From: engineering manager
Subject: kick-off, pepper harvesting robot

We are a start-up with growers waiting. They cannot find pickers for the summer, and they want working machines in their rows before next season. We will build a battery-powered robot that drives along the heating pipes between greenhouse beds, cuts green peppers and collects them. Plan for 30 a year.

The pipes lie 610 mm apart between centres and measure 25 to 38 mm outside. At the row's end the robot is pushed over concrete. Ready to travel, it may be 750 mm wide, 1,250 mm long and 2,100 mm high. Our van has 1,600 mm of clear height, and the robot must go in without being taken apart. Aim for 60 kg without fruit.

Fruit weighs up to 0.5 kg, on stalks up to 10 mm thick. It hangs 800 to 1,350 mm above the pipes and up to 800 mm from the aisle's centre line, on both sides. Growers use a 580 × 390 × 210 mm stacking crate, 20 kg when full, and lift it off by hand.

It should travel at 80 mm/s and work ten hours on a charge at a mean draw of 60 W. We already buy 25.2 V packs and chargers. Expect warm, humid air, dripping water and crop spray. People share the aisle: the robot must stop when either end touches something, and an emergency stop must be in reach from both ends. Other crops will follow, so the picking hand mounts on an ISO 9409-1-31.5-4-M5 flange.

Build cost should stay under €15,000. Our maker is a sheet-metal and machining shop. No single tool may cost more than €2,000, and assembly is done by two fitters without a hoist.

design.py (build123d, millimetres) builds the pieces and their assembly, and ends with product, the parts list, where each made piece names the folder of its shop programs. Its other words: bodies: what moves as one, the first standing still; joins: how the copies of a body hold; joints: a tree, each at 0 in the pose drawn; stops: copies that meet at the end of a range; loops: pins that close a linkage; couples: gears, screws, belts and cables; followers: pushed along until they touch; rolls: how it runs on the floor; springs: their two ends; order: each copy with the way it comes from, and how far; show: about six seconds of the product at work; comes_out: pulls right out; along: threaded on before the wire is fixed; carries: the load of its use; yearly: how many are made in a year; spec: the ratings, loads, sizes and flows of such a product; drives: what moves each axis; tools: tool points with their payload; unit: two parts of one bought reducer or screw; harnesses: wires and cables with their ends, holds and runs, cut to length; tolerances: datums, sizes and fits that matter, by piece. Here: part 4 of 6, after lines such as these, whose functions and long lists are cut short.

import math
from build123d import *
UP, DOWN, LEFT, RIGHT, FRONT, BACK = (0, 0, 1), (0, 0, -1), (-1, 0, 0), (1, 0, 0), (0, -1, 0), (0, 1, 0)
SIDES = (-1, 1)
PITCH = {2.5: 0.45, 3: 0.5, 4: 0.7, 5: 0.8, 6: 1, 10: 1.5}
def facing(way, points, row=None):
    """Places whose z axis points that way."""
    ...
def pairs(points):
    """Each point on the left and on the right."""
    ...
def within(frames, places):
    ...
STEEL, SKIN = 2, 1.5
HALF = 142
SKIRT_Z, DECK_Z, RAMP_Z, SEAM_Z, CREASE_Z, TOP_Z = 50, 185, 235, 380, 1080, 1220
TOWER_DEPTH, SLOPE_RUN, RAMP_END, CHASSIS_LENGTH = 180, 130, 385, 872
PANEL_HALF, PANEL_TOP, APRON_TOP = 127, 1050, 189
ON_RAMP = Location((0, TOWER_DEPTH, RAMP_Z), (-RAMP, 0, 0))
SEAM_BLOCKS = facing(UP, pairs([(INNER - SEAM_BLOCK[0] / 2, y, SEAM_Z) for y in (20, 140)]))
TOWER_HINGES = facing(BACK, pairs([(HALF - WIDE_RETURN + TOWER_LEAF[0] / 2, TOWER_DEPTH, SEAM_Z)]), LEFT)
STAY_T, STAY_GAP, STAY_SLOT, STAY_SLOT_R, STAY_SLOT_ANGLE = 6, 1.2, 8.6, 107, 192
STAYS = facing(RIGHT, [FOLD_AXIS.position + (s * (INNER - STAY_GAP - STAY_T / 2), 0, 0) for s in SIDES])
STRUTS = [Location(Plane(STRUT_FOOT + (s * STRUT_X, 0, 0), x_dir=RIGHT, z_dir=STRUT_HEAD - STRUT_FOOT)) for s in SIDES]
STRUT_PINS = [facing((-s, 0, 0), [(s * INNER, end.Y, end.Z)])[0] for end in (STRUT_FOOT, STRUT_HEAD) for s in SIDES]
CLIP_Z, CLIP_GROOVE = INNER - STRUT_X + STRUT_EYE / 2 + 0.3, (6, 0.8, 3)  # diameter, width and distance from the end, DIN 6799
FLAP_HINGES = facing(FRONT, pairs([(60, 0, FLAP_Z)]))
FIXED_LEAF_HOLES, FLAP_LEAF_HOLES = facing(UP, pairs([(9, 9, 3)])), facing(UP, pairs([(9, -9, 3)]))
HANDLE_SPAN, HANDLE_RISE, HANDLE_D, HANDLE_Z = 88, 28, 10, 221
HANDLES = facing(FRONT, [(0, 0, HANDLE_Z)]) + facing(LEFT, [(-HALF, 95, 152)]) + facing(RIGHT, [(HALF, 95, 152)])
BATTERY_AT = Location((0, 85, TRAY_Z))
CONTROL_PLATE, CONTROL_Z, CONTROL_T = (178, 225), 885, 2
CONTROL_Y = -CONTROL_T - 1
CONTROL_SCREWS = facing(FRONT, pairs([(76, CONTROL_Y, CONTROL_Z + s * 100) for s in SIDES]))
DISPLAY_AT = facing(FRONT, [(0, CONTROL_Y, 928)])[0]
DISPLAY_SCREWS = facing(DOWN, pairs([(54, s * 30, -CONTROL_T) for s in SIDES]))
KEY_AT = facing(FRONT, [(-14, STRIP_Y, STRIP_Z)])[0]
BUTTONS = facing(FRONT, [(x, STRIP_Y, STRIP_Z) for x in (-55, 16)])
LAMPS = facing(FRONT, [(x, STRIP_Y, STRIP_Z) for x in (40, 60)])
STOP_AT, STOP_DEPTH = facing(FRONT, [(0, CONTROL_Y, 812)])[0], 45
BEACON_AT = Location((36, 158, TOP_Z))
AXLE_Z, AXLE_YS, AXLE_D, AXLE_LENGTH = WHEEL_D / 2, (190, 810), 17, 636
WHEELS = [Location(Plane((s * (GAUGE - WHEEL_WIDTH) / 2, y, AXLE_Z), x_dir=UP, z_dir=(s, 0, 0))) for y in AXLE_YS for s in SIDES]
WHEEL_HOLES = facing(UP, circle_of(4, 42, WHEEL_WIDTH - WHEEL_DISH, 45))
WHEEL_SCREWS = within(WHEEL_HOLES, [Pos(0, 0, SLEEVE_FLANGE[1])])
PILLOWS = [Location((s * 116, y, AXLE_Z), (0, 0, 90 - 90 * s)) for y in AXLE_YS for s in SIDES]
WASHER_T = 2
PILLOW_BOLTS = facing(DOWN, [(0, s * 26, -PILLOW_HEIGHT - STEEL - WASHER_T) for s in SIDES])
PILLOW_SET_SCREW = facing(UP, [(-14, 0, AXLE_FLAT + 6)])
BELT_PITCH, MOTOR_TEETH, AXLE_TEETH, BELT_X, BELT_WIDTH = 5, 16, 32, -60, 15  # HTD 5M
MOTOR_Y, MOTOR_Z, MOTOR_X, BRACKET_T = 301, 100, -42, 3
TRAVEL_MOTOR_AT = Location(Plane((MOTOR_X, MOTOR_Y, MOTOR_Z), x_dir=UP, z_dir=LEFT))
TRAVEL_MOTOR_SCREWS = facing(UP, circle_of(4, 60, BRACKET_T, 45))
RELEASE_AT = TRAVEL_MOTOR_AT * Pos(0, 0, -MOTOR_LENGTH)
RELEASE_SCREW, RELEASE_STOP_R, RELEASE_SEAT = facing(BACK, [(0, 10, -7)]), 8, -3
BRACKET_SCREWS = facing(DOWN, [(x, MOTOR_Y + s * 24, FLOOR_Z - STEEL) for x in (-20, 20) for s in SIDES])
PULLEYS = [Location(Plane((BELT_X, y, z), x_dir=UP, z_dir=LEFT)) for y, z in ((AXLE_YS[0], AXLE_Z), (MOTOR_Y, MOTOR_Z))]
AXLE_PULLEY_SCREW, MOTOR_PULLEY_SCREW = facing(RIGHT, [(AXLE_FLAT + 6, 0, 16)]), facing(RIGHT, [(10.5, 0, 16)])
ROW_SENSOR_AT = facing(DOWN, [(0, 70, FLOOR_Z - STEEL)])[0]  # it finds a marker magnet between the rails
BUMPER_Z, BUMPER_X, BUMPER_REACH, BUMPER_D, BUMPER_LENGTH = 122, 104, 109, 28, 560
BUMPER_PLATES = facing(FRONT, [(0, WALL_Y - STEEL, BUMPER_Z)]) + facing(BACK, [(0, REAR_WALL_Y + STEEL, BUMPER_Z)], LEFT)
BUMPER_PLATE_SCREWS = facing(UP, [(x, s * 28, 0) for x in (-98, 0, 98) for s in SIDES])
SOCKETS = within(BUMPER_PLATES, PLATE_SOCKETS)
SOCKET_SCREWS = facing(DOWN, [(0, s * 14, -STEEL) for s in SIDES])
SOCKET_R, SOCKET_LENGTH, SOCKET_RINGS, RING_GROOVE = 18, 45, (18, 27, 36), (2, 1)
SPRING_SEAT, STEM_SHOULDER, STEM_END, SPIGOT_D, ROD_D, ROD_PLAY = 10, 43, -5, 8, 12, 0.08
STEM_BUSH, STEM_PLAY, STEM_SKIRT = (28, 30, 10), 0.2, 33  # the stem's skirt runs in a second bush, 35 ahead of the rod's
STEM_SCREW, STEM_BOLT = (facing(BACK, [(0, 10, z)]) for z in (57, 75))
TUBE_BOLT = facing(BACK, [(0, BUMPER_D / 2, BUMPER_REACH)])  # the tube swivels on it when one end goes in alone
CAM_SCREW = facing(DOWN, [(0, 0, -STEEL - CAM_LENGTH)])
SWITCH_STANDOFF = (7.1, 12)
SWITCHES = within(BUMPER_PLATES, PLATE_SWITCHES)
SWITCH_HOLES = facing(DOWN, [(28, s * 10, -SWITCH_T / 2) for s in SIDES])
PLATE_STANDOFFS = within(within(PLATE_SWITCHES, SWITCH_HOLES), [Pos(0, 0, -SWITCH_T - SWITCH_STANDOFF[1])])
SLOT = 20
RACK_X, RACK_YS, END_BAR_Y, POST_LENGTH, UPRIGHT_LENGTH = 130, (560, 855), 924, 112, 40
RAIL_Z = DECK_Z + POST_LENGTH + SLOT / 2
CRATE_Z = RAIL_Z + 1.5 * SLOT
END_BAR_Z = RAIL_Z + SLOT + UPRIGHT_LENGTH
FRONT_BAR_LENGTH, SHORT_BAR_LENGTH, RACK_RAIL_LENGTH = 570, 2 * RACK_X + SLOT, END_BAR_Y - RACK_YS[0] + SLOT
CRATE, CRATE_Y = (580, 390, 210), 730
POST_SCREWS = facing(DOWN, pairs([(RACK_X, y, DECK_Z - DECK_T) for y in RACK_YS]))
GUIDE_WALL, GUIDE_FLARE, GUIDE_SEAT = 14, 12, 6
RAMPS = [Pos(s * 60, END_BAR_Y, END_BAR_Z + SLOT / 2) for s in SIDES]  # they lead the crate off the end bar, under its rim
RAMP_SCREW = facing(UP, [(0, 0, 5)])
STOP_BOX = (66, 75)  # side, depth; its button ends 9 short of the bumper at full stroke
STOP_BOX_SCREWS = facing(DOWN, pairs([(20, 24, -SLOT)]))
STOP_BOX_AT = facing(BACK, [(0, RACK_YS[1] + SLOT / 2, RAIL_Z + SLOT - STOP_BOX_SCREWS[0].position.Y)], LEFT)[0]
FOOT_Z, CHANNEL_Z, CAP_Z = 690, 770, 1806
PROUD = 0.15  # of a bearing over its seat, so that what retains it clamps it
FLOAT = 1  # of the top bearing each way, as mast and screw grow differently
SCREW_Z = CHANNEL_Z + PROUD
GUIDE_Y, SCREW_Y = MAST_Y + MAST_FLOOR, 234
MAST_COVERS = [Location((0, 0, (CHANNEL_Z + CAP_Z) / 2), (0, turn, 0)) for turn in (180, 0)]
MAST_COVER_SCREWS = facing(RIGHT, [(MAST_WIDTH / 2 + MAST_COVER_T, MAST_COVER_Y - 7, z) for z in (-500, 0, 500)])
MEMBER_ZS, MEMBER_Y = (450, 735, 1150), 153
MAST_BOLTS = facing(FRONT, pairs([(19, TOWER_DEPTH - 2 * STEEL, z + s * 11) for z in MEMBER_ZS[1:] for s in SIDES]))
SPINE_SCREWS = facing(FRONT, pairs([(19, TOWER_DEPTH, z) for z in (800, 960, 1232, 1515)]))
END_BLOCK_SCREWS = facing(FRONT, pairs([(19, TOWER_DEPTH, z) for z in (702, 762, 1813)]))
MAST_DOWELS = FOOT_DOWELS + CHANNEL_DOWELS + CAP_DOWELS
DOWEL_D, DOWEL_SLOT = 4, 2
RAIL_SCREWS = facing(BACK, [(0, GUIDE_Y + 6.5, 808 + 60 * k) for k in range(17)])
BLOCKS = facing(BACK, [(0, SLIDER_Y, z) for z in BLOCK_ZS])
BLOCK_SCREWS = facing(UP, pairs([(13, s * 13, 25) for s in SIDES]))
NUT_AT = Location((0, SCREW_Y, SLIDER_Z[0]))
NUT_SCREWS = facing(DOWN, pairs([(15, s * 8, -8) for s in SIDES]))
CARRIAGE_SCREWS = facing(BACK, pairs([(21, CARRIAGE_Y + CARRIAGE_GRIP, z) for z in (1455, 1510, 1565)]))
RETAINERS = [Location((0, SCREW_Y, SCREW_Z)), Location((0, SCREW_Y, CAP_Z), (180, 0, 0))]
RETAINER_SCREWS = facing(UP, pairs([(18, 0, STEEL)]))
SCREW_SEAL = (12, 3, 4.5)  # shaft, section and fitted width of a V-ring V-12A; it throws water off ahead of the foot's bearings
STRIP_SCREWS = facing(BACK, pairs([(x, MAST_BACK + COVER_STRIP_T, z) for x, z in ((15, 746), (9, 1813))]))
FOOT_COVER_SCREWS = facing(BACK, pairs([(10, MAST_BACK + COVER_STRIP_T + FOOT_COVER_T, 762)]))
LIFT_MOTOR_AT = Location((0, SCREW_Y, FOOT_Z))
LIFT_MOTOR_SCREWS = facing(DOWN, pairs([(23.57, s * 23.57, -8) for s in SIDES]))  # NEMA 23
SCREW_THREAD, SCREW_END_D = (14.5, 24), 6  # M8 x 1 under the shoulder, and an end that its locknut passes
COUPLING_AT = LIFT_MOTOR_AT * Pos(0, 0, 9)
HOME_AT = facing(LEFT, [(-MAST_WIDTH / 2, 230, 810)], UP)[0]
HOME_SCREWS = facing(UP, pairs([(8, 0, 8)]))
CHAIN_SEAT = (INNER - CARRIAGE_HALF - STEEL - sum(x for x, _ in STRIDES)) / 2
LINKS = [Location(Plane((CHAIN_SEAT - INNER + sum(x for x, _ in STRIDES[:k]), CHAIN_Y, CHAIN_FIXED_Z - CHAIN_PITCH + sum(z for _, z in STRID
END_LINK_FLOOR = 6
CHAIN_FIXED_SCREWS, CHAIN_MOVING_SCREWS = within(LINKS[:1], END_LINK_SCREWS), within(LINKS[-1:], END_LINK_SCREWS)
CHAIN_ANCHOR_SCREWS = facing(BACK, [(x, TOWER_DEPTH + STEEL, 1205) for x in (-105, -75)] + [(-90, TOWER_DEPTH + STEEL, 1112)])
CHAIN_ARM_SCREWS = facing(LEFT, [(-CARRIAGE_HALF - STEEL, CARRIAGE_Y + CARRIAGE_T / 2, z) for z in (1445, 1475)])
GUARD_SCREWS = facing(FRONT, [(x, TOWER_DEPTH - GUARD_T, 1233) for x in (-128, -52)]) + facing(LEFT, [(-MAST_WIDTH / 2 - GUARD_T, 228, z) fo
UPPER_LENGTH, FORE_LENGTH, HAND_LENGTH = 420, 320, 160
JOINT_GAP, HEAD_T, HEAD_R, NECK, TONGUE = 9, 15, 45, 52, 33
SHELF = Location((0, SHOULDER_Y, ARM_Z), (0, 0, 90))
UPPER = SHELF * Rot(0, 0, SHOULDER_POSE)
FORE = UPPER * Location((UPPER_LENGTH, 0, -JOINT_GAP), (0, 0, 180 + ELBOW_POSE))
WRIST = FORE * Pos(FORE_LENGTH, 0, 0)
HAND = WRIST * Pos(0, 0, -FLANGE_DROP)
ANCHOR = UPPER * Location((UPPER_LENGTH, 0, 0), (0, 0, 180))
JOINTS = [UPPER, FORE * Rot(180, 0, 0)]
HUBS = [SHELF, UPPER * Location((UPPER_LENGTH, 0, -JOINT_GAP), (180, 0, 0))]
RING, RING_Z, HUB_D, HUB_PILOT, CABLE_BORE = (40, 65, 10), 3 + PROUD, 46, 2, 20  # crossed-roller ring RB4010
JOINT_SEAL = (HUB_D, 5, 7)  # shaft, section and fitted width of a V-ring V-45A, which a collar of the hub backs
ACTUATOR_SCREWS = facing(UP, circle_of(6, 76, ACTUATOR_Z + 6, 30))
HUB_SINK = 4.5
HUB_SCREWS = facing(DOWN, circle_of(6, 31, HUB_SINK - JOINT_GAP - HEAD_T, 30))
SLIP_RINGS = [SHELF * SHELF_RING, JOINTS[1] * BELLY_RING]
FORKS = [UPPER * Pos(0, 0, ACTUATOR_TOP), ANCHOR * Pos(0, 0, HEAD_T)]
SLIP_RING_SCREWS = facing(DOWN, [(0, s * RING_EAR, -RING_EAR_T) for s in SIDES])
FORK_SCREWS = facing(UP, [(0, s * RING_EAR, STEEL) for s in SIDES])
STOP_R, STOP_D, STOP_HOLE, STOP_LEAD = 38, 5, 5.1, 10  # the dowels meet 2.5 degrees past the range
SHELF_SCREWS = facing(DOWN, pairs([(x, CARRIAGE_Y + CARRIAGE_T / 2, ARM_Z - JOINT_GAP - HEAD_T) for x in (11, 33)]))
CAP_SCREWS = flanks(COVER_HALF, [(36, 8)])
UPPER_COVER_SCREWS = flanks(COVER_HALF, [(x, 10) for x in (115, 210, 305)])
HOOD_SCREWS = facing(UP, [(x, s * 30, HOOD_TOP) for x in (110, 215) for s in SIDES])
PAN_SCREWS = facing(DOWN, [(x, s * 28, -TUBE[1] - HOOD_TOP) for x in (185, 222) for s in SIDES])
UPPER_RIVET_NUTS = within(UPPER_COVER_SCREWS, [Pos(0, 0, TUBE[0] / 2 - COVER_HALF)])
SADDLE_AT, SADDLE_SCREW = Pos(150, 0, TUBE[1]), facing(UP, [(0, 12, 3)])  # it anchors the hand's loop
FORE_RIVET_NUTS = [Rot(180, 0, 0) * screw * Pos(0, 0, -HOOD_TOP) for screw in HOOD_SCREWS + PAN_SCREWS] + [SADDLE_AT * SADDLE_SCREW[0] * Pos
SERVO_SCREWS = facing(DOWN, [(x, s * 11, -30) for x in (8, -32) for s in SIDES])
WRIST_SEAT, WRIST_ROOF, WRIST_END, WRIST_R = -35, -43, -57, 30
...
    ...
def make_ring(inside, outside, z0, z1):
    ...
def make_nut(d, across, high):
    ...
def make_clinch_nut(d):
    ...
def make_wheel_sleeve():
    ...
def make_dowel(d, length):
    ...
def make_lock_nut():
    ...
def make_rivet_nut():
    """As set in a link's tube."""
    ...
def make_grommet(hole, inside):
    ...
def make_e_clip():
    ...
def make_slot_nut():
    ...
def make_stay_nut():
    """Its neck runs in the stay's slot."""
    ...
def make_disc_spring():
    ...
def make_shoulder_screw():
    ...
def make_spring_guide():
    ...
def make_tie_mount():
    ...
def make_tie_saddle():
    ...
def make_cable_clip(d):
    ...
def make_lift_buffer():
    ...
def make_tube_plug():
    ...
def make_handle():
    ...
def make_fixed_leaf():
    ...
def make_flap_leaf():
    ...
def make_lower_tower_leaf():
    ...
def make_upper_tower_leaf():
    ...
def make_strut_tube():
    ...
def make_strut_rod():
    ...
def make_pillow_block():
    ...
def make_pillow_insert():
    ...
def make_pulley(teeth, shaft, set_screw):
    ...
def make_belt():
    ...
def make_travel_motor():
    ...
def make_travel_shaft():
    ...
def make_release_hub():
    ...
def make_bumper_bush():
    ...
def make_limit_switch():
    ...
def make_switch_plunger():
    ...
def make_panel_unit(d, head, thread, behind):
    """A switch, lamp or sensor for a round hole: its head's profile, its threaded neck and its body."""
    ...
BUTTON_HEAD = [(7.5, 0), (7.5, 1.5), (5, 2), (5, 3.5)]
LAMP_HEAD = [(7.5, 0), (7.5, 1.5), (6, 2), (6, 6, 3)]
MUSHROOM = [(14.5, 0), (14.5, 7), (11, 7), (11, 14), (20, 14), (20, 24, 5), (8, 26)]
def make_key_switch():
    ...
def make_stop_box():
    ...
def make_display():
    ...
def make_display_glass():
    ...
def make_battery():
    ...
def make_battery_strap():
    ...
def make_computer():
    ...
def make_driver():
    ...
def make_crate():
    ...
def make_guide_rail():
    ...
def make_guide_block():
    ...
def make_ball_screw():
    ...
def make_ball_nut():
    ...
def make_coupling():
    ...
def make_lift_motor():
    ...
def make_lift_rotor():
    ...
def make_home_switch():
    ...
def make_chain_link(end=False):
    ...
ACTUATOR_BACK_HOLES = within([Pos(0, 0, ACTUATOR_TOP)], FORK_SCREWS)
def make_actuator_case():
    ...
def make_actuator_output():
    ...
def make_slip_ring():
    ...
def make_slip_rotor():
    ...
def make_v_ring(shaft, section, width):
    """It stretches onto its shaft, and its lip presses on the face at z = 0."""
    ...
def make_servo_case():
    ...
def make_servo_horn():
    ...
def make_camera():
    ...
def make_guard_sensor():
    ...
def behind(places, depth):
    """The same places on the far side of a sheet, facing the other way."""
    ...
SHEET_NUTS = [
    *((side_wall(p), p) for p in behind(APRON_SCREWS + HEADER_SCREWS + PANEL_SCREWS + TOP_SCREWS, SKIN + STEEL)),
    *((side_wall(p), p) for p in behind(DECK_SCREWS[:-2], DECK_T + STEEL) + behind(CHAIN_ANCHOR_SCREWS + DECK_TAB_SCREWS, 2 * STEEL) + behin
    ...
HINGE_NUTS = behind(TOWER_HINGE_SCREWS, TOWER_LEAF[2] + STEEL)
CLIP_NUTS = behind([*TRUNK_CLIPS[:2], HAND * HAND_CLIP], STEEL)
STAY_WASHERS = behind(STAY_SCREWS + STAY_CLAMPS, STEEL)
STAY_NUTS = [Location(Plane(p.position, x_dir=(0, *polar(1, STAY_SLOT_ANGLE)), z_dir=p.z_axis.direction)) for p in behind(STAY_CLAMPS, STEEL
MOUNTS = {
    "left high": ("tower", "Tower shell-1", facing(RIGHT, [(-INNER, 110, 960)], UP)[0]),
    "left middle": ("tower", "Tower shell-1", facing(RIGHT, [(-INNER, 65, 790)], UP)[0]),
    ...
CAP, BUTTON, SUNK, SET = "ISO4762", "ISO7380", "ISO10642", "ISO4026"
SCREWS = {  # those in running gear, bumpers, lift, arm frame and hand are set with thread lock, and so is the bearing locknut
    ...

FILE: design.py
    "Pulley set screw": (SET, 5, 6, within(PULLEYS[:1], AXLE_PULLEY_SCREW) + within(PULLEYS[1:], MOTOR_PULLEY_SCREW)),
    "Wheel screw": (CAP, 5, 50, within(WHEELS, WHEEL_SCREWS)),
    "Travel motor screw": (BUTTON, 5, 12, within([TRAVEL_MOTOR_AT], TRAVEL_MOTOR_SCREWS)),
    "Bracket screw": (BUTTON, 5, 8, BRACKET_SCREWS),
    "Release screw": (CAP, 3, 12, within([RELEASE_AT], RELEASE_SCREW)),
    "Socket screw": (BUTTON, 4, 10, within(SOCKETS, SOCKET_SCREWS)),
    "Cam screw": (BUTTON, 4, 25, within(SOCKETS, CAM_SCREW)),
    "Stem screw": (BUTTON, 4, 12, within(SOCKETS, STEM_SCREW)),
    "Stem bolt": (BUTTON, 6, 12, within(SOCKETS, STEM_BOLT)),
    "Tube bolt": (BUTTON, 4, 35, within(SOCKETS, TUBE_BOLT)),
    "Switch screw": (BUTTON, 4, 25, within(SWITCHES, SWITCH_HOLES)),
    "Bumper plate screw": (BUTTON, 4, 8, within(BUMPER_PLATES, BUMPER_PLATE_SCREWS)),
    "Post screw": (BUTTON, 5, 12, POST_SCREWS),
    "Rack screw": (CAP, 5, 45, facing(UP, pairs([(RACK_X, y, CRATE_Z - SLOT_DEPTH) for y in RACK_YS]))),
    "Upright screw": (BUTTON, 5, 30, facing(DOWN, pairs([(RACK_X, END_BAR_Y, RAIL_Z - SLOT / 2)]))),
    "End bar screw": (CAP, 5, 25, facing(UP, pairs([(RACK_X, END_BAR_Y, END_BAR_Z + SLOT / 2 - SLOT_DEPTH)]))),
    "Guide screw": (BUTTON, 5, 16, [facing((s, 0, 0), [(s * (FRONT_BAR_LENGTH / 2 + GUIDE_SEAT), RACK_YS[0], RAIL_Z + SLOT)])[0] for s in SIDES]),
    "Ramp screw": (BUTTON, 4, 10, within(RAMPS, RAMP_SCREW)),
    "Stop box screw": (BUTTON, 5, 30, within([STOP_BOX_AT], STOP_BOX_SCREWS)),
    "Mast bolt": (BUTTON, 6, 12, MAST_BOLTS),
    "Spine screw": (SUNK, 4, 16, SPINE_SCREWS),
    "End block screw": (SUNK, 4, 20, END_BLOCK_SCREWS),
    "Rail screw": (CAP, 4, 12, RAIL_SCREWS),
    "Slider screw": (CAP, 4, 30, within(BLOCKS, BLOCK_SCREWS)),
    "Nut flange screw": (CAP, 4, 16, within([NUT_AT], NUT_SCREWS)),
    "Carriage screw": (CAP, 4, 16, CARRIAGE_SCREWS),
    "Retainer screw": (BUTTON, 3, 8, within(RETAINERS, RETAINER_SCREWS)),
    "Strip screw": (BUTTON, 3, 6, STRIP_SCREWS),
    "Foot cover screw": (SUNK, 3, 8, FOOT_COVER_SCREWS),
    "Mast cover screw": (BUTTON, 3, 5, within(MAST_COVERS, MAST_COVER_SCREWS)),
    "Lift motor screw": (CAP, 4, 16, within([LIFT_MOTOR_AT], LIFT_MOTOR_SCREWS)),
    "Home switch screw": (BUTTON, 3, 12, within([HOME_AT], HOME_SCREWS)),
    "Chain foot screw": (SUNK, 3, 8, CHAIN_FIXED_SCREWS),
    "Chain head screw": (SUNK, 3, 8, CHAIN_MOVING_SCREWS),
    "Chain anchor screw": (BUTTON, 4, 8, CHAIN_ANCHOR_SCREWS),
    "Chain arm screw": (BUTTON, 4, 10, CHAIN_ARM_SCREWS),
    "Guard screw": (BUTTON, 4, 6, GUARD_SCREWS),
    "Shelf screw": (CAP, 6, 30, SHELF_SCREWS),
    "Actuator screw": (CAP, 4, 16, within(JOINTS, ACTUATOR_SCREWS)),
    "Hub screw": (CAP, 4, 40, within(HUBS, HUB_SCREWS)),
    "Slip ring screw": (BUTTON, 3, 8, within(SLIP_RINGS, SLIP_RING_SCREWS)),
    "Fork screw": (BUTTON, 3, 8, within(FORKS, FORK_SCREWS)),
    "Saddle screw": (BUTTON, 3, 10, within([JOINTS[1] * SADDLE_AT], SADDLE_SCREW)),
    "Upper tube screw": (BUTTON, 5, 12, within(JOINTS[:1], UPPER_TUBE_SCREWS)),
    "Fore tube screw": (BUTTON, 5, 12, within(JOINTS[1:], FORE_TUBE_SCREWS)),
    "Upper cover screw": (BUTTON, 3, 20, within([UPPER], UPPER_COVER_SCREWS)),
    "Arm cap screw": (BUTTON, 3, 16, within([UPPER, ANCHOR], CAP_SCREWS)),
    "Bowl screw": (BUTTON, 3, 16, within(JOINTS[1:], CAP_SCREWS)),
    "Hood screw": (BUTTON, 3, 10, within([FORE], HOOD_SCREWS)),
    "Pan screw": (BUTTON, 3, 10, within([FORE], PAN_SCREWS)),
    "Servo screw": (CAP, 2.5, 35, within(SERVOS, SERVO_SCREWS)),
    "Wrist ring screw": (BUTTON, 3, 8, within([WRIST], WRIST_RING_SCREWS[2:])),
    "Wrist lug screw": (BUTTON, 3, 14, within(within([WRIST], WRIST_RING_SCREWS[:2]), [Pos(0, 0, WRIST_LUG)])),
    "Coupler screw": (CAP, 2.5, 25, within([WRIST], COUPLER_SCREWS)),
    "Flange screw": (BUTTON, 5, 16, within([HAND], FLANGE_SCREWS)),
    "Anvil screw": (BUTTON, 4, 12, within([CUTTER], ANVIL_SCREWS)),
    "Crank screw": (CAP, 2.5, 12, within([CRANK], CRANK_SCREWS)),
    "Pivot screw": (BUTTON, 4, 10, within([CUTTER], PIVOT_SCREW)),
    "Drive pin screw": (BUTTON, 4, 10, within([CUTTER], DRIVE_PIN_SCREW)),
    "Camera screw": (BUTTON, 3, 6, within([HAND * CAMERA_AT], CAMERA_SCREWS)),
    "Hand bracket screw": (BUTTON, 3, 8, within([HAND], HAND_BRACKET_SCREWS)),
    "Sensor screw": (BUTTON, 3, 20, within([HAND * GUARD_SENSOR_AT], GUARD_SENSOR_SCREWS)),
    "Cup screw": (BUTTON, 3, 10, within([HAND], CUP_SCREWS)),
    "Clip screw": (BUTTON, 4, 8, CLIP_SCREWS),
    "Side clip screw": (BUTTON, 4, 10, SIDE_CLIP_SCREWS),
    "Plate screw": (BUTTON, 4, 8, PLATE_SCREWS),
    "Unit screw": (BUTTON, 4, 10, UNIT_SCREWS),
    "Board screw": (BUTTON, 3, 6, [BOARD_AT * Pos(x, y, BOARD[2]) for x, y in BOARD_HOLES]),
}
BUMPERS = within(BUMPER_PLATES, [Pos(0, 0, BUMPER_REACH)])
TRIM_CORNERS = [((-HALF - SKIN, 0), 0), ((HALF + SKIN, 0), 90), ((HALF + SKIN, TOWER_DEPTH + SKIN), 180), ((-HALF - SKIN, TOWER_DEPTH + SKIN), 270)]


def copies(piece, places):
    return [place * piece for place in places]


def screws(name):
    standard, d, length, places = SCREWS[name]
    return copies(make_screw(standard, d, length), places)


if __name__ == "__main__":
    assembly = Compound(children=[
        Location() * make_chassis_floor(),  # Chassis floor-1
        Location() * make_left_chassis_side(),  # Left chassis side-1
        Location() * make_right_chassis_side(),  # Right chassis side-1
        Location() * make_battery_tray(),  # Battery tray-1
        ON_RAMP * make_deck_bearer(),  # Deck bearer-1
        Location() * make_tower_shell(),  # Tower shell-1
        *copies(make_cross_member(), [Pos(0, 0, z) for z in MEMBER_ZS]),  # Cross member
        Location() * make_deck(),  # Deck-1
        Location() * make_apron(),  # Apron-1
        Location() * make_battery_flap(),  # Battery flap-1
        Location() * make_flap_header(),  # Flap header-1
        Location() * make_front_panel(),  # Front panel-1
        Location() * make_top_cover(),  # Top cover-1
        Location() * make_top_seal(),  # Top seal-1
        Location() * make_drip_strip(),  # Drip strip-1
        Location() * make_control_gasket(),  # Control gasket-1
        Location() * make_control_plate(),  # Control plate-1
        Location() * make_button_strip(),  # Button strip-1
        *copies(make_upper_trim(), [Location((*at, PANEL_TOP - UPPER_TRIM_LENGTH / 2), (0, 0, turn)) for at, turn in TRIM_CORNERS]),  # Upper trim
        *copies(make_lower_trim(), [Location((*at, SEAM_Z - LOWER_TRIM_LENGTH / 2), (0, 0, turn)) for at, turn in TRIM_CORNERS[:2]]),  # Lower trim
        *copies(make_handle(), HANDLES),  # Handle
        *copies(make_fixed_leaf(), FLAP_HINGES),  # Fixed hinge leaf
        *copies(make_flap_leaf(), FLAP_HINGES),  # Flap hinge leaf
        *copies(make_lower_tower_leaf(), TOWER_HINGES),  # Lower tower leaf
        *copies(make_upper_tower_leaf(), TOWER_HINGES),  # Upper tower leaf
        *copies(make_chassis_block(), behind(SEAM_BLOCKS, 0)),  # Chassis block
        *copies(make_tower_block(), SEAM_BLOCKS),  # Tower block
        *copies(make_clinch_nut(5), HINGE_NUTS),  # Hinge nut
        *copies(make_fold_stay(), STAYS),  # Fold stay
        *copies(make_ring(5.3, 15, 0, STAY_GAP), STAY_WASHERS),  # Stay washer
        *copies(make_stay_nut(), STAY_NUTS),  # Stay nut
        *copies(make_stay_pin(), STRUT_PINS[2:]),  # Stay pin
        *copies(make_strut_pin(), STRUT_PINS[:2]),  # Strut pin
        *copies(make_e_clip(), within(STRUT_PINS, [Pos(0, 0, CLIP_Z + 0.05)])),  # Strut clip
        *copies(make_strut_tube(), STRUTS),  # Gas strut
        *copies(make_strut_rod(), STRUTS),  # Gas strut rod
        *copies(make_clinch_nut(4), [place for _, place in SHEET_NUTS]),  # Sheet nut
        *copies(make_clinch_nut(5), behind(BRACKET_SCREWS, STEEL + BRACKET_T)),  # Bracket nut
        *copies(make_clinch_nut(3), behind(CHAIN_FIXED_SCREWS + CHAIN_MOVING_SCREWS, CHAIN_SEAT - END_LINK_FLOOR + STEEL)),  # Chain nut
        *copies(make_rivet_nut(), within(JOINTS[:1], UPPER_RIVET_NUTS) + within(JOINTS[1:], FORE_RIVET_NUTS)),  # Rivet nut
        *copies(make_clinch_nut(4), behind(CONTROL_SCREWS, SKIN - CONTROL_Y)),  # Control plate nut
        *copies(make_clinch_nut(3), behind(within(FLAP_HINGES, FIXED_LEAF_HOLES), 3 + SKIN)),  # Header nut
        *copies(make_clinch_nut(3), behind(within(FLAP_HINGES, FLAP_LEAF_HOLES), 3 + SKIN)),  # Flap nut
        *copies(make_grommet(GROMMET_HOLE, 20), TRAY_GROMMETS),  # Grommet
        *copies(make_grommet(GROMMET_HOLE, 10.4), TOWER_GROMMETS[:1]),  # Arm grommet
        *copies(make_grommet(GROMMET_HOLE, 8), TOWER_GROMMETS[1:]),  # Lift grommet
        *copies(make_grommet(REAR_GROMMET_HOLE, 4), REAR_GROMMET),  # Rear grommet
        *copies(make_tie_mount(), [place for _, _, place in MOUNTS.values()]),  # Tie mount
        JOINTS[1] * SADDLE_AT * make_tie_saddle(),  # Tie saddle-1
        *copies(make_cable_clip(TRUNK_D), TRUNK_CLIPS),  # Trunk clip
        SIDE_CLIPS[1] * make_cable_clip(BRANCH_D),  # Branch clip-1
        *copies(make_cable_clip(SIGNAL_D), [SIDE_CLIPS[0], HAND * HAND_CLIP]),  # Signal clip
        *copies(make_clinch_nut(4), CLIP_NUTS),  # Clip nut
        *copies(make_lock_nut(), within(SIDE_CLIPS, [Pos(0, 0, CLIP_FOOT)])),  # Side clip nut
        DISPLAY_AT * make_display(),  # Display-1
        DISPLAY_AT * make_display_glass(),  # Display glass-1
        KEY_AT * make_key_switch(),  # Key switch-1
        *copies(make_panel_unit(12, BUTTON_HEAD, 12, 20), BUTTONS),  # Push button
        LAMPS[0] * make_panel_unit(12, LAMP_HEAD, 12, 20),  # Run lamp-1
        LAMPS[1] * make_panel_unit(12, LAMP_HEAD, 12, 20),  # Fault lamp-1
        *copies(make_panel_unit(22, MUSHROOM, 12, STOP_DEPTH), [STOP_AT, STOP_BOX_AT * Pos(0, 0, STOP_BOX[1])]),  # Emergency stop button
        BEACON_AT * make_panel_unit(12, [(9, 0), (9, 40, 3)], 8, 10),  # Beacon-1
        ROW_SENSOR_AT * make_panel_unit(12, [(9, 0), (9, 4), (5.5, 4), (5.5, 10)], 25, 35),  # Row end sensor-1
        *copies(make_nut(12, 15, 3), behind(BUTTONS + LAMPS, CONTROL_T + SKIN) + behind([BEACON_AT], SKIN) + behind([ROW_SENSOR_AT], STEEL)),  # Panel nut
        *copies(make_nut(16, 19, 3), behind([KEY_AT], CONTROL_T + SKIN)),  # Key switch nut
        *copies(make_nut(22, 27, 5), behind([STOP_AT], CONTROL_T)),  # Stop button nut
        BATTERY_AT * make_battery(),  # Battery-1
        BATTERY_AT * make_battery_strap(),  # Battery strap-1
        Location() * make_electronics_plate(),  # Electronics plate-1
        BOARD_AT * make_power_board(),  # Power board-1
        *copies(make_ring(3, 4.2, 0, 10), [BOARD_AT * Pos(x, y, -10) for x, y in BOARD_HOLES]),  # Standoff
        COMPUTER_AT * make_computer(),  # Vision computer-1
        *copies(make_driver(), DRIVERS),  # Servo driver
        *copies(make_wheel(), WHEELS),  # Wheel
        *copies(make_wheel_sleeve(), within(WHEELS, WHEEL_HOLES)),  # Wheel sleeve
        *copies(make_wheel_hub(), WHEELS),  # Wheel hub
        *copies(make_axle(), [Pos(0, y, AXLE_Z) for y in AXLE_YS]),  # Axle
        *copies(make_pillow_block(), PILLOWS),  # Pillow block
        *copies(make_pillow_insert(), PILLOWS),  # Pillow bearing insert
        *copies(make_ring(10.5, 20, 0, WASHER_T), behind(within(PILLOWS, PILLOW_BOLTS), 0)),  # Pillow washer
        Location() * make_motor_bracket(),  # Motor bracket-1
        TRAVEL_MOTOR_AT * make_travel_motor(),  # Travel motor-1
        TRAVEL_MOTOR_AT * make_travel_shaft(),  # Travel motor shaft-1
        RELEASE_AT * make_release_hub(),  # Brake release hub-1
        RELEASE_AT * make_release_spindle(),  # Brake release spindle-1
        PULLEYS[0] * make_pulley(AXLE_TEETH, AXLE_D, AXLE_PULLEY_SCREW),  # Axle pulley-1
        PULLEYS[1] * make_pulley(MOTOR_TEETH, 10, MOTOR_PULLEY_SCREW),  # Motor pulley-1
        Location((BELT_X, AXLE_YS[0], AXLE_Z), (math.degrees(math.atan2(MOTOR_Z - AXLE_Z, MOTOR_Y - AXLE_YS[0])), 0, 0)) * make_belt(),  # Travel belt-1
        *copies(make_bumper_plate(), BUMPER_PLATES),  # Bumper plate
        *copies(make_bumper_socket(), SOCKETS),  # Bumper socket
        *copies(make_bumper_bush(), SOCKETS),  # Bumper bush
        *copies(make_ring(*STEM_BUSH[:2], SOCKET_LENGTH - STEM_BUSH[2], SOCKET_LENGTH), SOCKETS),  # Stem bush
        *copies(make_bumper_spring(), within(SOCKETS, [Pos(0, 0, SPRING_SEAT)])),  # Bumper spring
        *copies(make_bumper_rod(), SOCKETS),  # Bumper rod
        *copies(make_bumper_stem(), SOCKETS),  # Bumper stem
        *copies(make_stem_cam(), SOCKETS),  # Stem cam
        *copies(make_limit_switch(), SWITCHES),  # Bumper switch
        *copies(make_switch_plunger(), SWITCHES),  # Bumper switch plunger
        *copies(make_ring(4, SWITCH_STANDOFF[0], 0, SWITCH_STANDOFF[1]), within(BUMPER_PLATES, PLATE_STANDOFFS)),  # Switch standoff
        *copies(make_lock_nut(), behind(within(SOCKETS, TUBE_BOLT), BUMPER_D)),  # Tube nut
        *copies(make_bumper_tube(), BUMPERS),  # Bumper tube
        *copies(make_tube_plug(), within(BUMPERS, [facing((s, 0, 0), [(s * BUMPER_LENGTH / 2, 0, 0)])[0] for s in SIDES])),  # Tube end cap
        *copies(make_rack_post(), facing(UP, pairs([(RACK_X, y, DECK_Z + POST_LENGTH / 2) for y in RACK_YS]))),  # Rack post
        *copies(make_rack_rail(), facing(BACK, pairs([(RACK_X, (RACK_YS[0] + END_BAR_Y) / 2, RAIL_Z)]), UP)),  # Rack rail
        *copies(make_rack_upright(), facing(UP, pairs([(RACK_X, END_BAR_Y, (RAIL_Z + END_BAR_Z) / 2)]))),  # Rack upright
        *copies(make_front_bar(), facing(RIGHT, [(0, RACK_YS[0], RAIL_Z + SLOT)], UP)),  # Front bar
        *copies(make_rear_bar(), facing(RIGHT, [(0, RACK_YS[1], RAIL_Z + SLOT), (0, END_BAR_Y, END_BAR_Z)], UP)),  # Rear bar
        Pos(-FRONT_BAR_LENGTH / 2, RACK_YS[0], RAIL_Z + SLOT) * make_left_crate_guide(),  # Left crate guide-1
        Pos(FRONT_BAR_LENGTH / 2, RACK_YS[0], RAIL_Z + SLOT) * make_right_crate_guide(),  # Right crate guide-1
        *copies(make_crate_ramp(), RAMPS),  # Crate ramp
        *copies(make_slot_nut(), RAMPS),  # Slot nut
        Pos(0, CRATE_Y, CRATE_Z) * make_crate(),  # Crate-1

        STOP_BOX_AT * make_stop_box(),  # Rear stop box-1
        Location() * make_mast_spine(),  # Mast spine-1
        Location() * make_mast_channel(),  # Mast channel-1
        Location() * make_mast_foot(),  # Mast foot-1
        Location() * make_mast_cap(),  # Mast cap-1
        *copies(make_dowel(DOWEL_D, 10), within(MAST_DOWELS, [Pos(0, 0, -5)])),  # Mast dowel
        Location() * make_cover_strip(),  # Cover strip-1
        Location() * make_foot_cover(),  # Foot cover-1
        *copies(make_mast_cover(), MAST_COVERS),  # Mast cover
        Location() * make_guide_rail(),  # Lift rail-1
        *copies(make_guide_block(), BLOCKS),  # Lift rail block
        Location() * make_slider(),  # Slider-1
        Pos(0, SCREW_Y, 0) * make_ball_screw(),  # Ball screw-1
        NUT_AT * make_ball_nut(),  # Ball nut-1
        *copies(make_ring(12.6, 22, 0, 7), [Pos(0, SCREW_Y, z) for z in (SCREW_Z - 14, SCREW_Z - 7, CAP_Z + FLOAT)]),  # Screw bearing outer ring
        *copies(make_ring(8, 12.5, 0, 7), [Pos(0, SCREW_Y, z) for z in (SCREW_Z - 14, SCREW_Z - 7, CAP_Z + FLOAT)]),  # Screw bearing inner ring
        Pos(0, SCREW_Y, SCREW_Z - 16) * make_ring(8.1, 12, 0, 2),  # Bearing spacer-1
        Pos(0, SCREW_Y, SCREW_Z - 20) * make_nut(8, 13, 4),  # Bearing locknut-1
        *copies(make_bearing_retainer(), RETAINERS),  # Bearing retainer
        *copies(make_lift_buffer(), RETAINERS),  # Lift buffer
        behind(RETAINERS[:1], -STEEL)[0] * make_v_ring(*SCREW_SEAL),  # Screw seal-1
        COUPLING_AT * make_coupling(),  # Coupling-1
        LIFT_MOTOR_AT * make_lift_motor(),  # Lift motor-1
        LIFT_MOTOR_AT * make_lift_rotor(),  # Lift motor rotor-1
        HOME_AT * make_home_switch(),  # Lift home switch-1
        Location() * make_carriage_plate(),  # Carriage plate-1
        SHELF * make_shoulder_shelf(),  # Shoulder shelf-1
        *copies(make_chain_link(), LINKS[1:-1]),  # Energy chain link
        *copies(make_chain_link(end=True), [LINKS[0], LINKS[-1]]),  # Energy chain end
        Location() * make_chain_anchor(),  # Chain anchor-1
        Location() * make_chain_arm(),  # Chain arm-1
        Location() * make_chain_guard(),  # Chain guard-1
        *copies(make_joint_housing(), JOINTS),  # Joint housing
        *copies(make_ring(52.6, RING[1], RING_Z, RING_Z + RING[2]), JOINTS),  # Joint bearing outer ring
        *copies(make_ring(RING[0], 52.5, RING_Z, RING_Z + RING[2]), HUBS),  # Joint bearing inner ring
        *copies(make_joint_hub(), HUBS),  # Joint hub
        *copies(make_v_ring(*JOINT_SEAL), HUBS),  # Joint seal
        *copies(make_actuator_case(), JOINTS),  # Joint actuator
        *copies(make_actuator_output(), HUBS),  # Joint actuator output
        *copies(make_slip_ring(), SLIP_RINGS),  # Slip ring
        *copies(make_slip_rotor(), FORKS),  # Slip ring rotor
        *copies(make_rotor_fork(), FORKS),  # Rotor fork
        *copies(make_dowel(STOP_D, 20), within([SHELF], within(SHELF_STOPS, [Pos(0, 0, -HEAD_T)])) + within(JOINTS, [Pos(STOP_R, 0, -8)]) + [UPPER * Pos(UPPER_LENGTH + STOP_R, 0, -5)]),  # Stop pin
        UPPER * make_upper_arm_tube(),  # Upper arm tube-1
        ANCHOR * make_elbow_anchor(),  # Elbow anchor-1
        *copies(make_upper_arm_cap(), [UPPER, ANCHOR]),  # Upper arm cap
        UPPER * make_upper_arm_cover(),  # Upper arm cover-1
        JOINTS[1] * make_forearm_tube(),  # Forearm tube-1
        JOINTS[1] * make_elbow_bowl(),  # Elbow bowl-1
        FORE * make_forearm_hood(),  # Forearm hood-1
        FORE * make_forearm_pan(),  # Forearm pan-1
        WRIST * make_wrist_housing(),  # Wrist housing-1
        *copies(make_servo_case(), SERVOS),  # Bus servo
        *copies(make_servo_horn(), SERVOS),  # Bus servo horn
        *copies(make_ring(23.9, 32, 0, 7), [WRIST * Pos(0, 0, WRIST_END + z) for z in (7, 0)]),  # Wrist bearing outer ring
        *copies(make_ring(20, 23.8, 0, 7), [WRIST * Pos(0, 0, WRIST_END + z) for z in (7, 0)]),  # Wrist bearing inner ring
        WRIST * make_wrist_ring(),  # Wrist ring-1
        *copies(make_ring(3.2, 6, 0, WRIST_LUG), within([WRIST], WRIST_RING_SCREWS[:2])),  # Wrist lug
        HAND * WRIST_STOP * Pos(0, 0, -7) * make_dowel(5, 16),  # Wrist stop pin-1
        WRIST * make_wrist_coupler(),  # Wrist coupler-1
        *copies(make_ring(*COUPLER_BUSH[:2], -COUPLER_BUSH[2], 0), within([WRIST], COUPLER_BUSHES)),  # Coupler bush
        *copies(make_dowel(*WRIST_PIN), within([WRIST], within(COUPLER_DOWELS, [Pos(0, 0, -COUPLER_DOWEL_SEAT)]) + within(COUPLER_BUSHES, [Pos(0, 0, -COUPLER_BUSH[2])]))),  # Wrist pin
        WRIST * make_wrist_shaft(),  # Wrist shaft-1
        HAND * Pos(FLANGE_CIRCLE / 2, 0, -7) * make_dowel(5, 12),  # Flange dowel-1
        HAND * make_hand_plate(),  # Hand plate-1
        HAND * make_hand_cup(),  # Hand cup-1
        HAND * make_camera_bracket(),  # Camera bracket-1
        HAND * make_cable_post(),  # Cable post-1
        HAND * CAMERA_AT * make_camera(),  # Hand camera-1
        HAND * GUARD_SENSOR_AT * make_guard_sensor(),  # Guard sensor-1
        CRANK * make_ring(20, 22, -PLATE_T, 0),  # Cutter bush-1
        CRANK * make_cutter_crank(),  # Cutter crank-1
        *copies(make_dowel(2, 8), within([CRANK], within(CRANK_DOWELS, [Pos(0, 0, -3)]))),  # Crank dowel
        CRANK * Pos(*CRANK_PIN, JAW_HALF) * make_shoulder_screw(),  # Crank pin-1
        CUTTER * Pos(LEVER_PIN[0] - LINK_LENGTH / 2, LEVER_PIN[1], (JAW_HALF + BLADE_Z - LINK_T) / 2) * make_cutter_link(),  # Cutter link-1
        CUTTER * make_pivot_pin(),  # Pivot pin-1
        CUTTER * make_blade(),  # Blade-1
        CUTTER * make_anvil(),  # Anvil-1
        CUTTER * Pos(0, 0, BLADE_TOP) * make_ring(8.2, 17, 0, THRUST_T),  # Thrust washer-1
        CUTTER * Pos(0, 0, BLADE_TOP + THRUST_T) * make_disc_spring(),  # Disc spring-1
        CUTTER * Pos(0, 0, PIVOT_TOP) * make_ring(4.3, 12, 0, 1),  # Pivot washer-1
        CUTTER * make_moving_jaw(),  # Moving jaw-1
        *copies(make_jaw_pad(), [CUTTER * Pos(JAW_TIP - PAD[0] / 2, PAD_PROUD + s * PAD[1] / 2) for s in SIDES]),  # Jaw pad
        CUTTER * Pos(*LEVER_PIN, BLADE_Z) * make_drive_pin(),  # Drive pin-1
        CUTTER * SPRING_LINE * make_spring_guide(),  # Spring guide-1
        CUTTER * SPRING_LINE * Pos(0, 0, GUIDE_HEAD) * make_jaw_spring(),  # Jaw spring-1
        *screws("Apron screw"),  # Apron screw
        *screws("Header screw"),  # Header screw
        *screws("Panel screw"),  # Panel screw
        *screws("Top screw"),  # Top screw
        *screws("Lip screw"),  # Lip screw
        *screws("Tray screw"),  # Tray screw
        *screws("Deck screw"),  # Deck screw
        *screws("Deck tab screw"),  # Deck tab screw
        *screws("Member screw"),  # Member screw
        *screws("Control plate screw"),  # Control plate screw
        *screws("Display screw"),  # Display screw
        *screws("Tower bolt"),  # Tower bolt
        *screws("Tower hinge screw"),  # Tower hinge screw
        *screws("Stay screw"),  # Stay screw
        *screws("Stay clamp screw"),  # Stay clamp screw
        *screws("Fixed leaf screw"),  # Fixed leaf screw
        *screws("Flap leaf screw"),  # Flap leaf screw
        *screws("Flap handle screw"),  # Flap handle screw
        *screws("Side handle screw"),  # Side handle screw
        *screws("Pillow bolt"),  # Pillow bolt
        *screws("Insert set screw"),  # Insert set screw
        *screws("Hub set screw"),  # Hub set screw
        *screws("Pulley set screw"),  # Pulley set screw
        *screws("Wheel screw"),  # Wheel screw
        *screws("Travel motor screw"),  # Travel motor screw
        *screws("Bracket screw"),  # Bracket screw
        *screws("Release screw"),  # Release screw
        *screws("Socket screw"),  # Socket screw
        *screws("Cam screw"),  # Cam screw
        *screws("Stem screw"),  # Stem screw
        *screws("Stem bolt"),  # Stem bolt
        *screws("Tube bolt"),  # Tube bolt
        *screws("Switch screw"),  # Switch screw
        *screws("Bumper plate screw"),  # Bumper plate screw
        *screws("Post screw"),  # Post screw
        *screws("Rack screw"),  # Rack screw
        *screws("Upright screw"),  # Upright screw
        *screws("End bar screw"),  # End bar screw
        *screws("Guide screw"),  # Guide screw
        *screws("Ramp screw"),  # Ramp screw
        *screws("Stop box screw"),  # Stop box screw
        *screws("Mast bolt"),  # Mast bolt
        *screws("Spine screw"),  # Spine screw
        *screws("End block screw"),  # End block screw
        *screws("Rail screw"),  # Rail screw
        *screws("Slider screw"),  # Slider screw
        *screws("Nut flange screw"),  # Nut flange screw
        *screws("Carriage screw"),  # Carriage screw
        *screws("Retainer screw"),  # Retainer screw
        *screws("Strip screw"),  # Strip screw
        *screws("Foot cover screw"),  # Foot cover screw
        *screws("Mast cover screw"),  # Mast cover screw
        *screws("Lift motor screw"),  # Lift motor screw
        *screws("Home switch screw"),  # Home switch screw
        *screws("Chain foot screw"),  # Chain foot screw
        *screws("Chain head screw"),  # Chain head screw
        *screws("Chain anchor screw"),  # Chain anchor screw
        *screws("Chain arm screw"),  # Chain arm screw
        *screws("Guard screw"),  # Guard screw
        *screws("Shelf screw"),  # Shelf screw
        *screws("Actuator screw"),  # Actuator screw
        *screws("Hub screw"),  # Hub screw
        *screws("Slip ring screw"),  # Slip ring screw
        *screws("Fork screw"),  # Fork screw
        *screws("Saddle screw"),  # Saddle screw
        *screws("Upper tube screw"),  # Upper tube screw
        *screws("Fore tube screw"),  # Fore tube screw
        *screws("Upper cover screw"),  # Upper cover screw
        *screws("Arm cap screw"),  # Arm cap screw
        *screws("Bowl screw"),  # Bowl screw
        *screws("Hood screw"),  # Hood screw
        *screws("Pan screw"),  # Pan screw
        *screws("Servo screw"),  # Servo screw
        *screws("Wrist ring screw"),  # Wrist ring screw
        *screws("Wrist lug screw"),  # Wrist lug screw
        *screws("Coupler screw"),  # Coupler screw
        *screws("Flange screw"),  # Flange screw
        *screws("Anvil screw"),  # Anvil screw
        *screws("Crank screw"),  # Crank screw
        *screws("Pivot screw"),  # Pivot screw
        *screws("Drive pin screw"),  # Drive pin screw
        *screws("Camera screw"),  # Camera screw
        *screws("Hand bracket screw"),  # Hand bracket screw
        *screws("Sensor screw"),  # Sensor screw
        *screws("Cup screw"),  # Cup screw
        *screws("Clip screw"),  # Clip screw
        *screws("Side clip screw"),  # Side clip screw
        *screws("Plate screw"),  # Plate screw
        *screws("Unit screw"),  # Unit screw
        *screws("Board screw"),  # Board screw
    ])


# ================================================================ product
def some(name, *numbers):
    return [f"{name}-{n}" for n in numbers]


def every(name, count=None):
    return some(name, *range(1, (count or len(SCREWS[name][3])) + 1))


def nth(name, size, n):
    """The nth set of so many copies."""
    return some(name, *range(size * (n - 1) + 1, size * n + 1))


def point(place, *at):
    return list((place * Pos(*at or (0, 0, 0))).position)


def way(place, direction=UP):
    return [round(v, 6) for v in (place * Pos(*direction)).position - place.position]


def thread(male, d, pitch, place, start, end):
    return {"male": male, "d": d, "pitch": pitch, "from": point(place, 0, 0, -start), "to": point(place, 0, 0, -end)}


def tapped(places, d, start, end):
    return [thread(False, d, PITCH[d], p, start, end) for p in places]


def unit(name, finish, grams, material="mild steel S235", **more):
    return {"bought": name, "finish": finish, "material": material, "grams": grams, **more}


def panel_unit(name, finish, grams, d, length=12):
    return unit(name, finish, grams, "PA6", threads=[thread(True, d, 1, Location(), 0, length)])


def panel_nut(d, high):
    return unit(f"panel nut M{d}x1", "nickel", {12: 2, 16: 3, 22: 10}[d], "brass C360", threads=[thread(False, d, 1, Location(), 0, -high)])


WHITE, GREY, BRIGHT, BLACK = "#f1f2f5 paint", "#e4e4e0 paint", "aluminium", "black plastic"
DC01, AL5052, AL6061, AL6063, INOX, NYLON = "steel DC01", "aluminium 5052-H32", "aluminium 6061-T6", "aluminium 6063-T6", "stainless steel 304", "PA12"
MADE = [
    (DC01, WHITE, ["Chassis floor", "Left chassis side", "Right chassis side", "Battery tray", "Deck bearer", "Tower shell", "Cross member", "Bumper plate"]),
    ("mild steel S235", WHITE, ["Chassis block", "Tower block", "Strut pin"]),
    ("mild steel S235", "zinc steel", ["Fold stay", "Stay pin"]),
    (DC01, "zinc steel", ["Motor bracket", "Chain anchor", "Chain arm"]),
    (AL5052, WHITE, ["Deck", "Apron", "Battery flap", "Flap header", "Front panel", "Top cover", "Control plate"]),
    (AL5052, "black paint", ["Button strip"]),
    (AL5052, BRIGHT, ["Camera bracket", "Cable post", "Drip strip", "Mast cover", "Foot cover"]),
    ("PVC", "#d9d4c4 plastic", ["Upper trim", "Lower trim"]),
    ("PC", "clear", ["Chain guard"]),
    ("acetal (POM)", BLACK, ["Wheel"]),
    ("alloy steel 42CrMo4", "zinc steel", ["Axle"]),
    (INOX, "stainless steel", ["Cover strip", "Bearing retainer", "Wrist ring", "Stem cam", "Brake release spindle", "Rotor fork", "Cutter crank", "Drive pin", "Bumper spring", "Jaw spring"]),
    ("phosphor bronze", "bronze", ["Cutter link", "Pivot pin"]),
    ("stainless steel 420", "stainless steel", ["Blade", "Anvil"]),
    (AL6063, BRIGHT, ["Bumper tube", "Rack post", "Rack rail", "Rack upright", "Front bar", "Rear bar", "Mast channel", "Upper arm tube", "Forearm tube"]),
    (AL6061, BRIGHT, ["Electronics plate", "Wheel hub", "Bumper socket", "Bumper rod", "Bumper stem", "Mast spine", "Mast foot", "Mast cap", "Slider", "Carriage plate", "Shoulder shelf",
                      "Joint housing", "Joint hub", "Elbow anchor", "Wrist coupler", "Wrist shaft"]),
    (AL6061, "black anodised aluminium", ["Wrist housing", "Hand plate"]),
    (NYLON, GREY, ["Upper arm cap", "Upper arm cover", "Elbow bowl", "Forearm hood", "Forearm pan", "Hand cup", "Left crate guide", "Right crate guide"]),
    (NYLON, "dark grey plastic", ["Moving jaw", "Crate ramp"]),
    ("foam", "black rubber", ["Top seal", "Control gasket"]),
    ("rubber EPDM", "black rubber", ["Jaw pad"]),
    ("FR4", "green", ["Power board"]),
]
PILLOW = "tapped-base pillow block ball bearing UCPA203, stainless, sealed"
GEARMOTOR = "brushless gear motor 24 V 30 W, 100:1, 6 N m, power-off brake 0.1 N m with latching hand release and its microswitch, incremental encoder"
LIFT_MOTOR = "brushless servo motor 24 V 100 W, NEMA 23, IP65 with shaft seal, 0.32 N m, power-off brake 0.4 N m, absolute encoder"
BALL_SCREW = "stainless ball screw 12 x 10 with wiper-sealed flange nut, ends machined, plain collar at the fixed end"
SCREW_BEARING = "stainless ball bearing 608-2RS, 8x22x7, sealed"
RAIL = "stainless profile rail size 15 with two blocks"
ACTUATOR = "hollow-shaft brushless actuator 20 to 36 V 60 W, strain wave size 17, 50:1, absolute output encoder, CAN driver"
ROLLER_RING = "crossed-roller bearing RB4010 40x65x10, sealed"
BUS_SERVO = "bus servo 24 V, spur gears 353:1, magnetic encoder, 4 N m, CAN, sensor input"
ENERGY_CHAIN = "energy chain 37 x 18, pitch 20, radius 38"
LIMIT_SWITCH = "sealed limit switch, cross roller plunger, normally closed, positive opening, 30 V 1 A"
HINGE = "torque hinge 32 x 26, 0.4 N m"
TOWER_HINGE = "heavy butt hinge 45 x 60 x 3, 5 mm pin, countersunk, stainless"
GAS_STRUT = "damped traction gas spring 8/22, 550 N rising to 650, eye ends"
SLIP_RING = "capsule slip ring 18 mm, 60 V: 2 x 10 A, 4 x 2 A with a screened pair, one 6 GHz coax way"
BOUGHT = {
    "Handle": unit("bow handle 88 mm, M4", BRIGHT, 28, AL6063, threads=tapped(facing(DOWN, pairs([(HANDLE_SPAN / 2, 0, 0)])), 4, 0, 10)),
    "Fixed hinge leaf": unit(HINGE, BLACK, 7, "PA6-GF30"),
    "Flap hinge leaf": unit(HINGE, BLACK, 4, "PA6-GF30"),
    "Lower tower leaf": unit(TOWER_HINGE, "stainless steel", 44, INOX), "Upper tower leaf": unit(TOWER_HINGE, "stainless steel", 37, INOX), "Hinge nut": {"bought": "CLINCH M5"},
    "Stay washer": unit("large washer ISO 7093 M5, stainless", "stainless steel", 1.5, INOX),
    "Stay nut": unit("stepped slot nut M5 for an 8 mm slot", "zinc steel", 7, threads=tapped([Pos(0, 0, 5)], 5, 0, 7)),
    "Gas strut": unit(GAS_STRUT, "black paint", 190), "Gas strut rod": unit(GAS_STRUT, "chrome", 80, "steel C45"), "Strut clip": {"bought": "DIN6799 6"},
    "Control plate nut": {"bought": "CLINCH M4"}, "Header nut": {"bought": "CLINCH M3"}, "Flap nut": {"bought": "CLINCH M3"},
    "Sheet nut": {"bought": "CLINCH M4"}, "Bracket nut": {"bought": "CLINCH M5"}, "Chain nut": {"bought": "CLINCH M3"},
    "Standoff": {"bought": "STANDOFF M3x10"}, "Switch standoff": {"bought": "STANDOFF M4x12"}, "Tube nut": {"bought": "ISO10511 M4"}, "Pillow washer": {"bought": "ISO7089 M10"},
    "Rivet nut": unit("blind rivet nut M3, small countersunk head", BRIGHT, 0.3, AL5052, set=True, threads=tapped([Location()], 3, 3, 9)),
    "Grommet": unit("open grommet for a 26 mm hole", "black rubber", 3, "rubber EPDM"),
    "Arm grommet": unit("split sealing grommet for a 26 mm hole, cable 10 to 11", "black rubber", 6, "rubber EPDM"),
    "Lift grommet": unit("split sealing grommet for a 26 mm hole, cable 7 to 8", "black rubber", 6, "rubber EPDM"),
    "Rear grommet": unit("sealing grommet for a 10 mm hole, cable 3 to 4", "black rubber", 1, "rubber EPDM"),
    "Tie saddle": unit("screw-down cable tie saddle, M3", "white plastic", 1, "PA6"),
    "Slot nut": unit("slot nut M4 for a 6 mm slot", "zinc steel", 2, threads=tapped([Location()], 4, 0.8, 5.2)),
    "Tie mount": unit("adhesive cable tie mount 19 x 19", "white plastic", 1, "PA6"),
    **{name: unit(f"cushioned P-clip DIN 3016, {d} mm, M4, stainless", "black rubber", grams, INOX) for name, d, grams in (("Trunk clip", TRUNK_D, 5), ("Branch clip", BRANCH_D, 4), ("Signal clip", SIGNAL_D, 3.5))},
    "Clip nut": {"bought": "CLINCH M4"}, "Side clip nut": {"bought": "ISO10511 M4"},
    "Display": unit("4 inch panel display, USB, 5 V 1 W", BLACK, 160, "ABS", threads=tapped(DISPLAY_SCREWS, 3, CONTROL_T, 7.5)),
    "Display glass": unit("4 inch panel display, USB, 5 V 1 W", "#8d9aa3 plastic", 12, "glass"),
    "Key switch": panel_unit("key switch 16 mm, 30 V 1 A", "chrome", 30, 16),
    "Push button": panel_unit("push button switch 12 mm, 30 V 1 A", BLACK, 8, 12),
    "Run lamp": panel_unit("LED panel lamp 12 mm, blue, 24 V 0.3 W", "#4aa0f0 plastic", 7, 12),
    "Fault lamp": panel_unit("LED panel lamp 12 mm, orange, 24 V 0.3 W", "#e07a30 plastic", 7, 12),
    "Emergency stop button": panel_unit("emergency stop button 22 mm, 40 mm mushroom, two normally closed contacts, 30 V 2 A", "#d01525 plastic", 55, 22),
    "Rear stop box": unit("push button box 66 x 66 x 75 with cable gland", "#e8e8e4 plastic", 130, "ASA", threads=tapped(STOP_BOX_SCREWS, 5, SLOT, 33) + [thread(False, 22, 1, Pos(0, 0, STOP_BOX[1]), 0, 4)]),
    "Beacon": panel_unit("LED signal lamp 18 mm, yellow, 24 V 0.5 W", "#f2d81c plastic", 20, 12, 8),
    "Row end sensor": panel_unit("magnetic proximity sensor M12, 90 mm range, NPN normally closed, 10 to 30 V", "nickel", 30, 12, 25),
    "Panel nut": panel_nut(12, 3), "Key switch nut": panel_nut(16, 3), "Stop button nut": panel_nut(22, 5),
    "Battery": unit("lithium-ion battery 25.2 V 30 Ah with protection board, thermistor, and a 15 A blade fuse ahead of its female XT60", "#23364f plastic", 4400, "ABS"),
    "Battery strap": unit("webbing strap 25 mm with cam buckle", "black fabric", 35, "fabric"),
    "Vision computer": unit("fanless vision computer 9 to 36 V 15 W, CAN, USB, GMSL", "dark grey paint", 800, AL6063),
    "Servo driver": unit("brushless servo driver 20 to 36 V 10 A, CAN, brake output, two limit inputs", "black paint", 240, AL6063),
    "Wheel sleeve": unit("flanged spacer 8 x 40 for M5, flange 12 x 1, stainless", "stainless steel", 9.6, INOX),
    "Pillow block": unit(PILLOW, "stainless steel", 430, INOX, threads=tapped(PILLOW_BOLTS, 10, STEEL + WASHER_T, 19)),
    "Pillow bearing insert": unit(PILLOW, "stainless steel", 80, "stainless steel 420", threads=tapped(PILLOW_SET_SCREW, 5, -1, 5)),
    "Travel motor": unit(GEARMOTOR, "black paint", 1350, AL6061, threads=tapped(TRAVEL_MOTOR_SCREWS, 5, BRACKET_T, 15)),
    "Travel motor shaft": unit(GEARMOTOR, "steel", 55, "steel C45"),
    "Brake release hub": unit(GEARMOTOR, "zinc steel", 32),
    "Axle pulley": unit("timing pulley HTD 5M, 32 teeth, 17 bore", BRIGHT, 110, AL6061, threads=tapped(AXLE_PULLEY_SCREW, 5, -1.5, 5)),
    "Motor pulley": unit("timing pulley HTD 5M, 16 teeth, 10 bore", BRIGHT, 30, AL6061, threads=tapped(MOTOR_PULLEY_SCREW, 5, -1, 5.5)),
    "Travel belt": unit("toothed belt HTD 345-5M-15", "black rubber", 22, "rubber CR"),
    "Bumper bush": unit("polymer flanged bush 12 x 14 x 9", "dark grey plastic", 0.8, "acetal (POM)"),
    "Stem bush": unit("polymer plain bush 28 x 30 x 10", "dark grey plastic", 1.3, "acetal (POM)"),
    "Bumper switch": unit(LIMIT_SWITCH, BLACK, 40, "PA6-GF30"), "Bumper switch plunger": unit(LIMIT_SWITCH, "stainless steel", 15, "stainless steel 420"),
    "Tube end cap": unit("ribbed plug for 28 x 2 tube", "light grey plastic", 4, "TPE"),
    "Crate": unit("stacking crate 580 x 390 x 210", "#474d5c plastic", 1700, "PP"),
    "Lift rail": unit(RAIL, "stainless steel", 1280, "stainless steel 420"),
    "Lift rail block": unit(RAIL, "stainless steel", 150, "stainless steel 420", threads=tapped(BLOCK_SCREWS, 4, 25, 32)),
    "Ball screw": unit(BALL_SCREW, "stainless steel", 880, "stainless steel 420", threads=[thread(True, 8, 1, Pos(0, 0, SCREW_Z), *SCREW_THREAD)]),
    "Ball nut": unit(BALL_SCREW, "stainless steel", 130, "stainless steel 420"), "Mast dowel": {"bought": "ISO2338 4x10"},
    "Screw bearing outer ring": unit(SCREW_BEARING, "stainless steel", 9, "stainless steel 420"), "Screw bearing inner ring": unit(SCREW_BEARING, "stainless steel", 3, "stainless steel 420"),
    "Bearing spacer": unit("bearing spacer ring 8 x 12 x 2", "steel", 1), "Bearing locknut": {"bought": "ISO4035 M8x1"},
    "Lift buffer": unit("split rubber buffer ring 26 x 20 x 9", "black rubber", 2, "rubber NBR"), "Screw seal": unit("V-ring seal V-12A", "black rubber", 0.5, "rubber NBR"),
    "Coupling": unit("clamp disc coupling 25 x 30, bores 8 and 6, 2 N m", BRIGHT, 30, AL6061),
    "Lift motor": unit(LIFT_MOTOR, "#6d7175 paint", 1000, AL6061), "Lift motor rotor": unit(LIFT_MOTOR, "steel", 250, "steel C45"),
    "Lift home switch": unit("inductive home switch, flat, 5 mm range, NPN normally closed, 10 to 30 V", BLACK, 12, "PA6"),
    "Energy chain link": unit(ENERGY_CHAIN, BLACK, 4, "PA6"),
    "Energy chain end": unit(ENERGY_CHAIN, "zinc steel", 25),
    "Joint bearing outer ring": unit(ROLLER_RING, "steel", 90, "bearing steel 100Cr6"), "Joint bearing inner ring": unit(ROLLER_RING, "steel", 70, "bearing steel 100Cr6"),
    "Joint seal": unit("V-ring seal V-45A", "black rubber", 4, "rubber NBR"),
    "Joint actuator": unit(ACTUATOR, "black paint", 620, AL6061, threads=tapped(ACTUATOR_BACK_HOLES, 3, STEEL, 10)),
    "Joint actuator output": unit(ACTUATOR, "steel", 170, "steel C45", threads=tapped(HUB_SCREWS, 4, 37 + PROUD - HUB_SINK, 43)),
    "Slip ring": unit(SLIP_RING, "black paint", 85, AL6061), "Slip ring rotor": unit(SLIP_RING, "nickel", 25, "brass C360"),
    "Stop pin": unit("hardened dowel pin ISO 8734 5 m6 x 20", "steel", 3, "bearing steel 100Cr6"), "Flange dowel": {"bought": "ISO2338 5x12"},
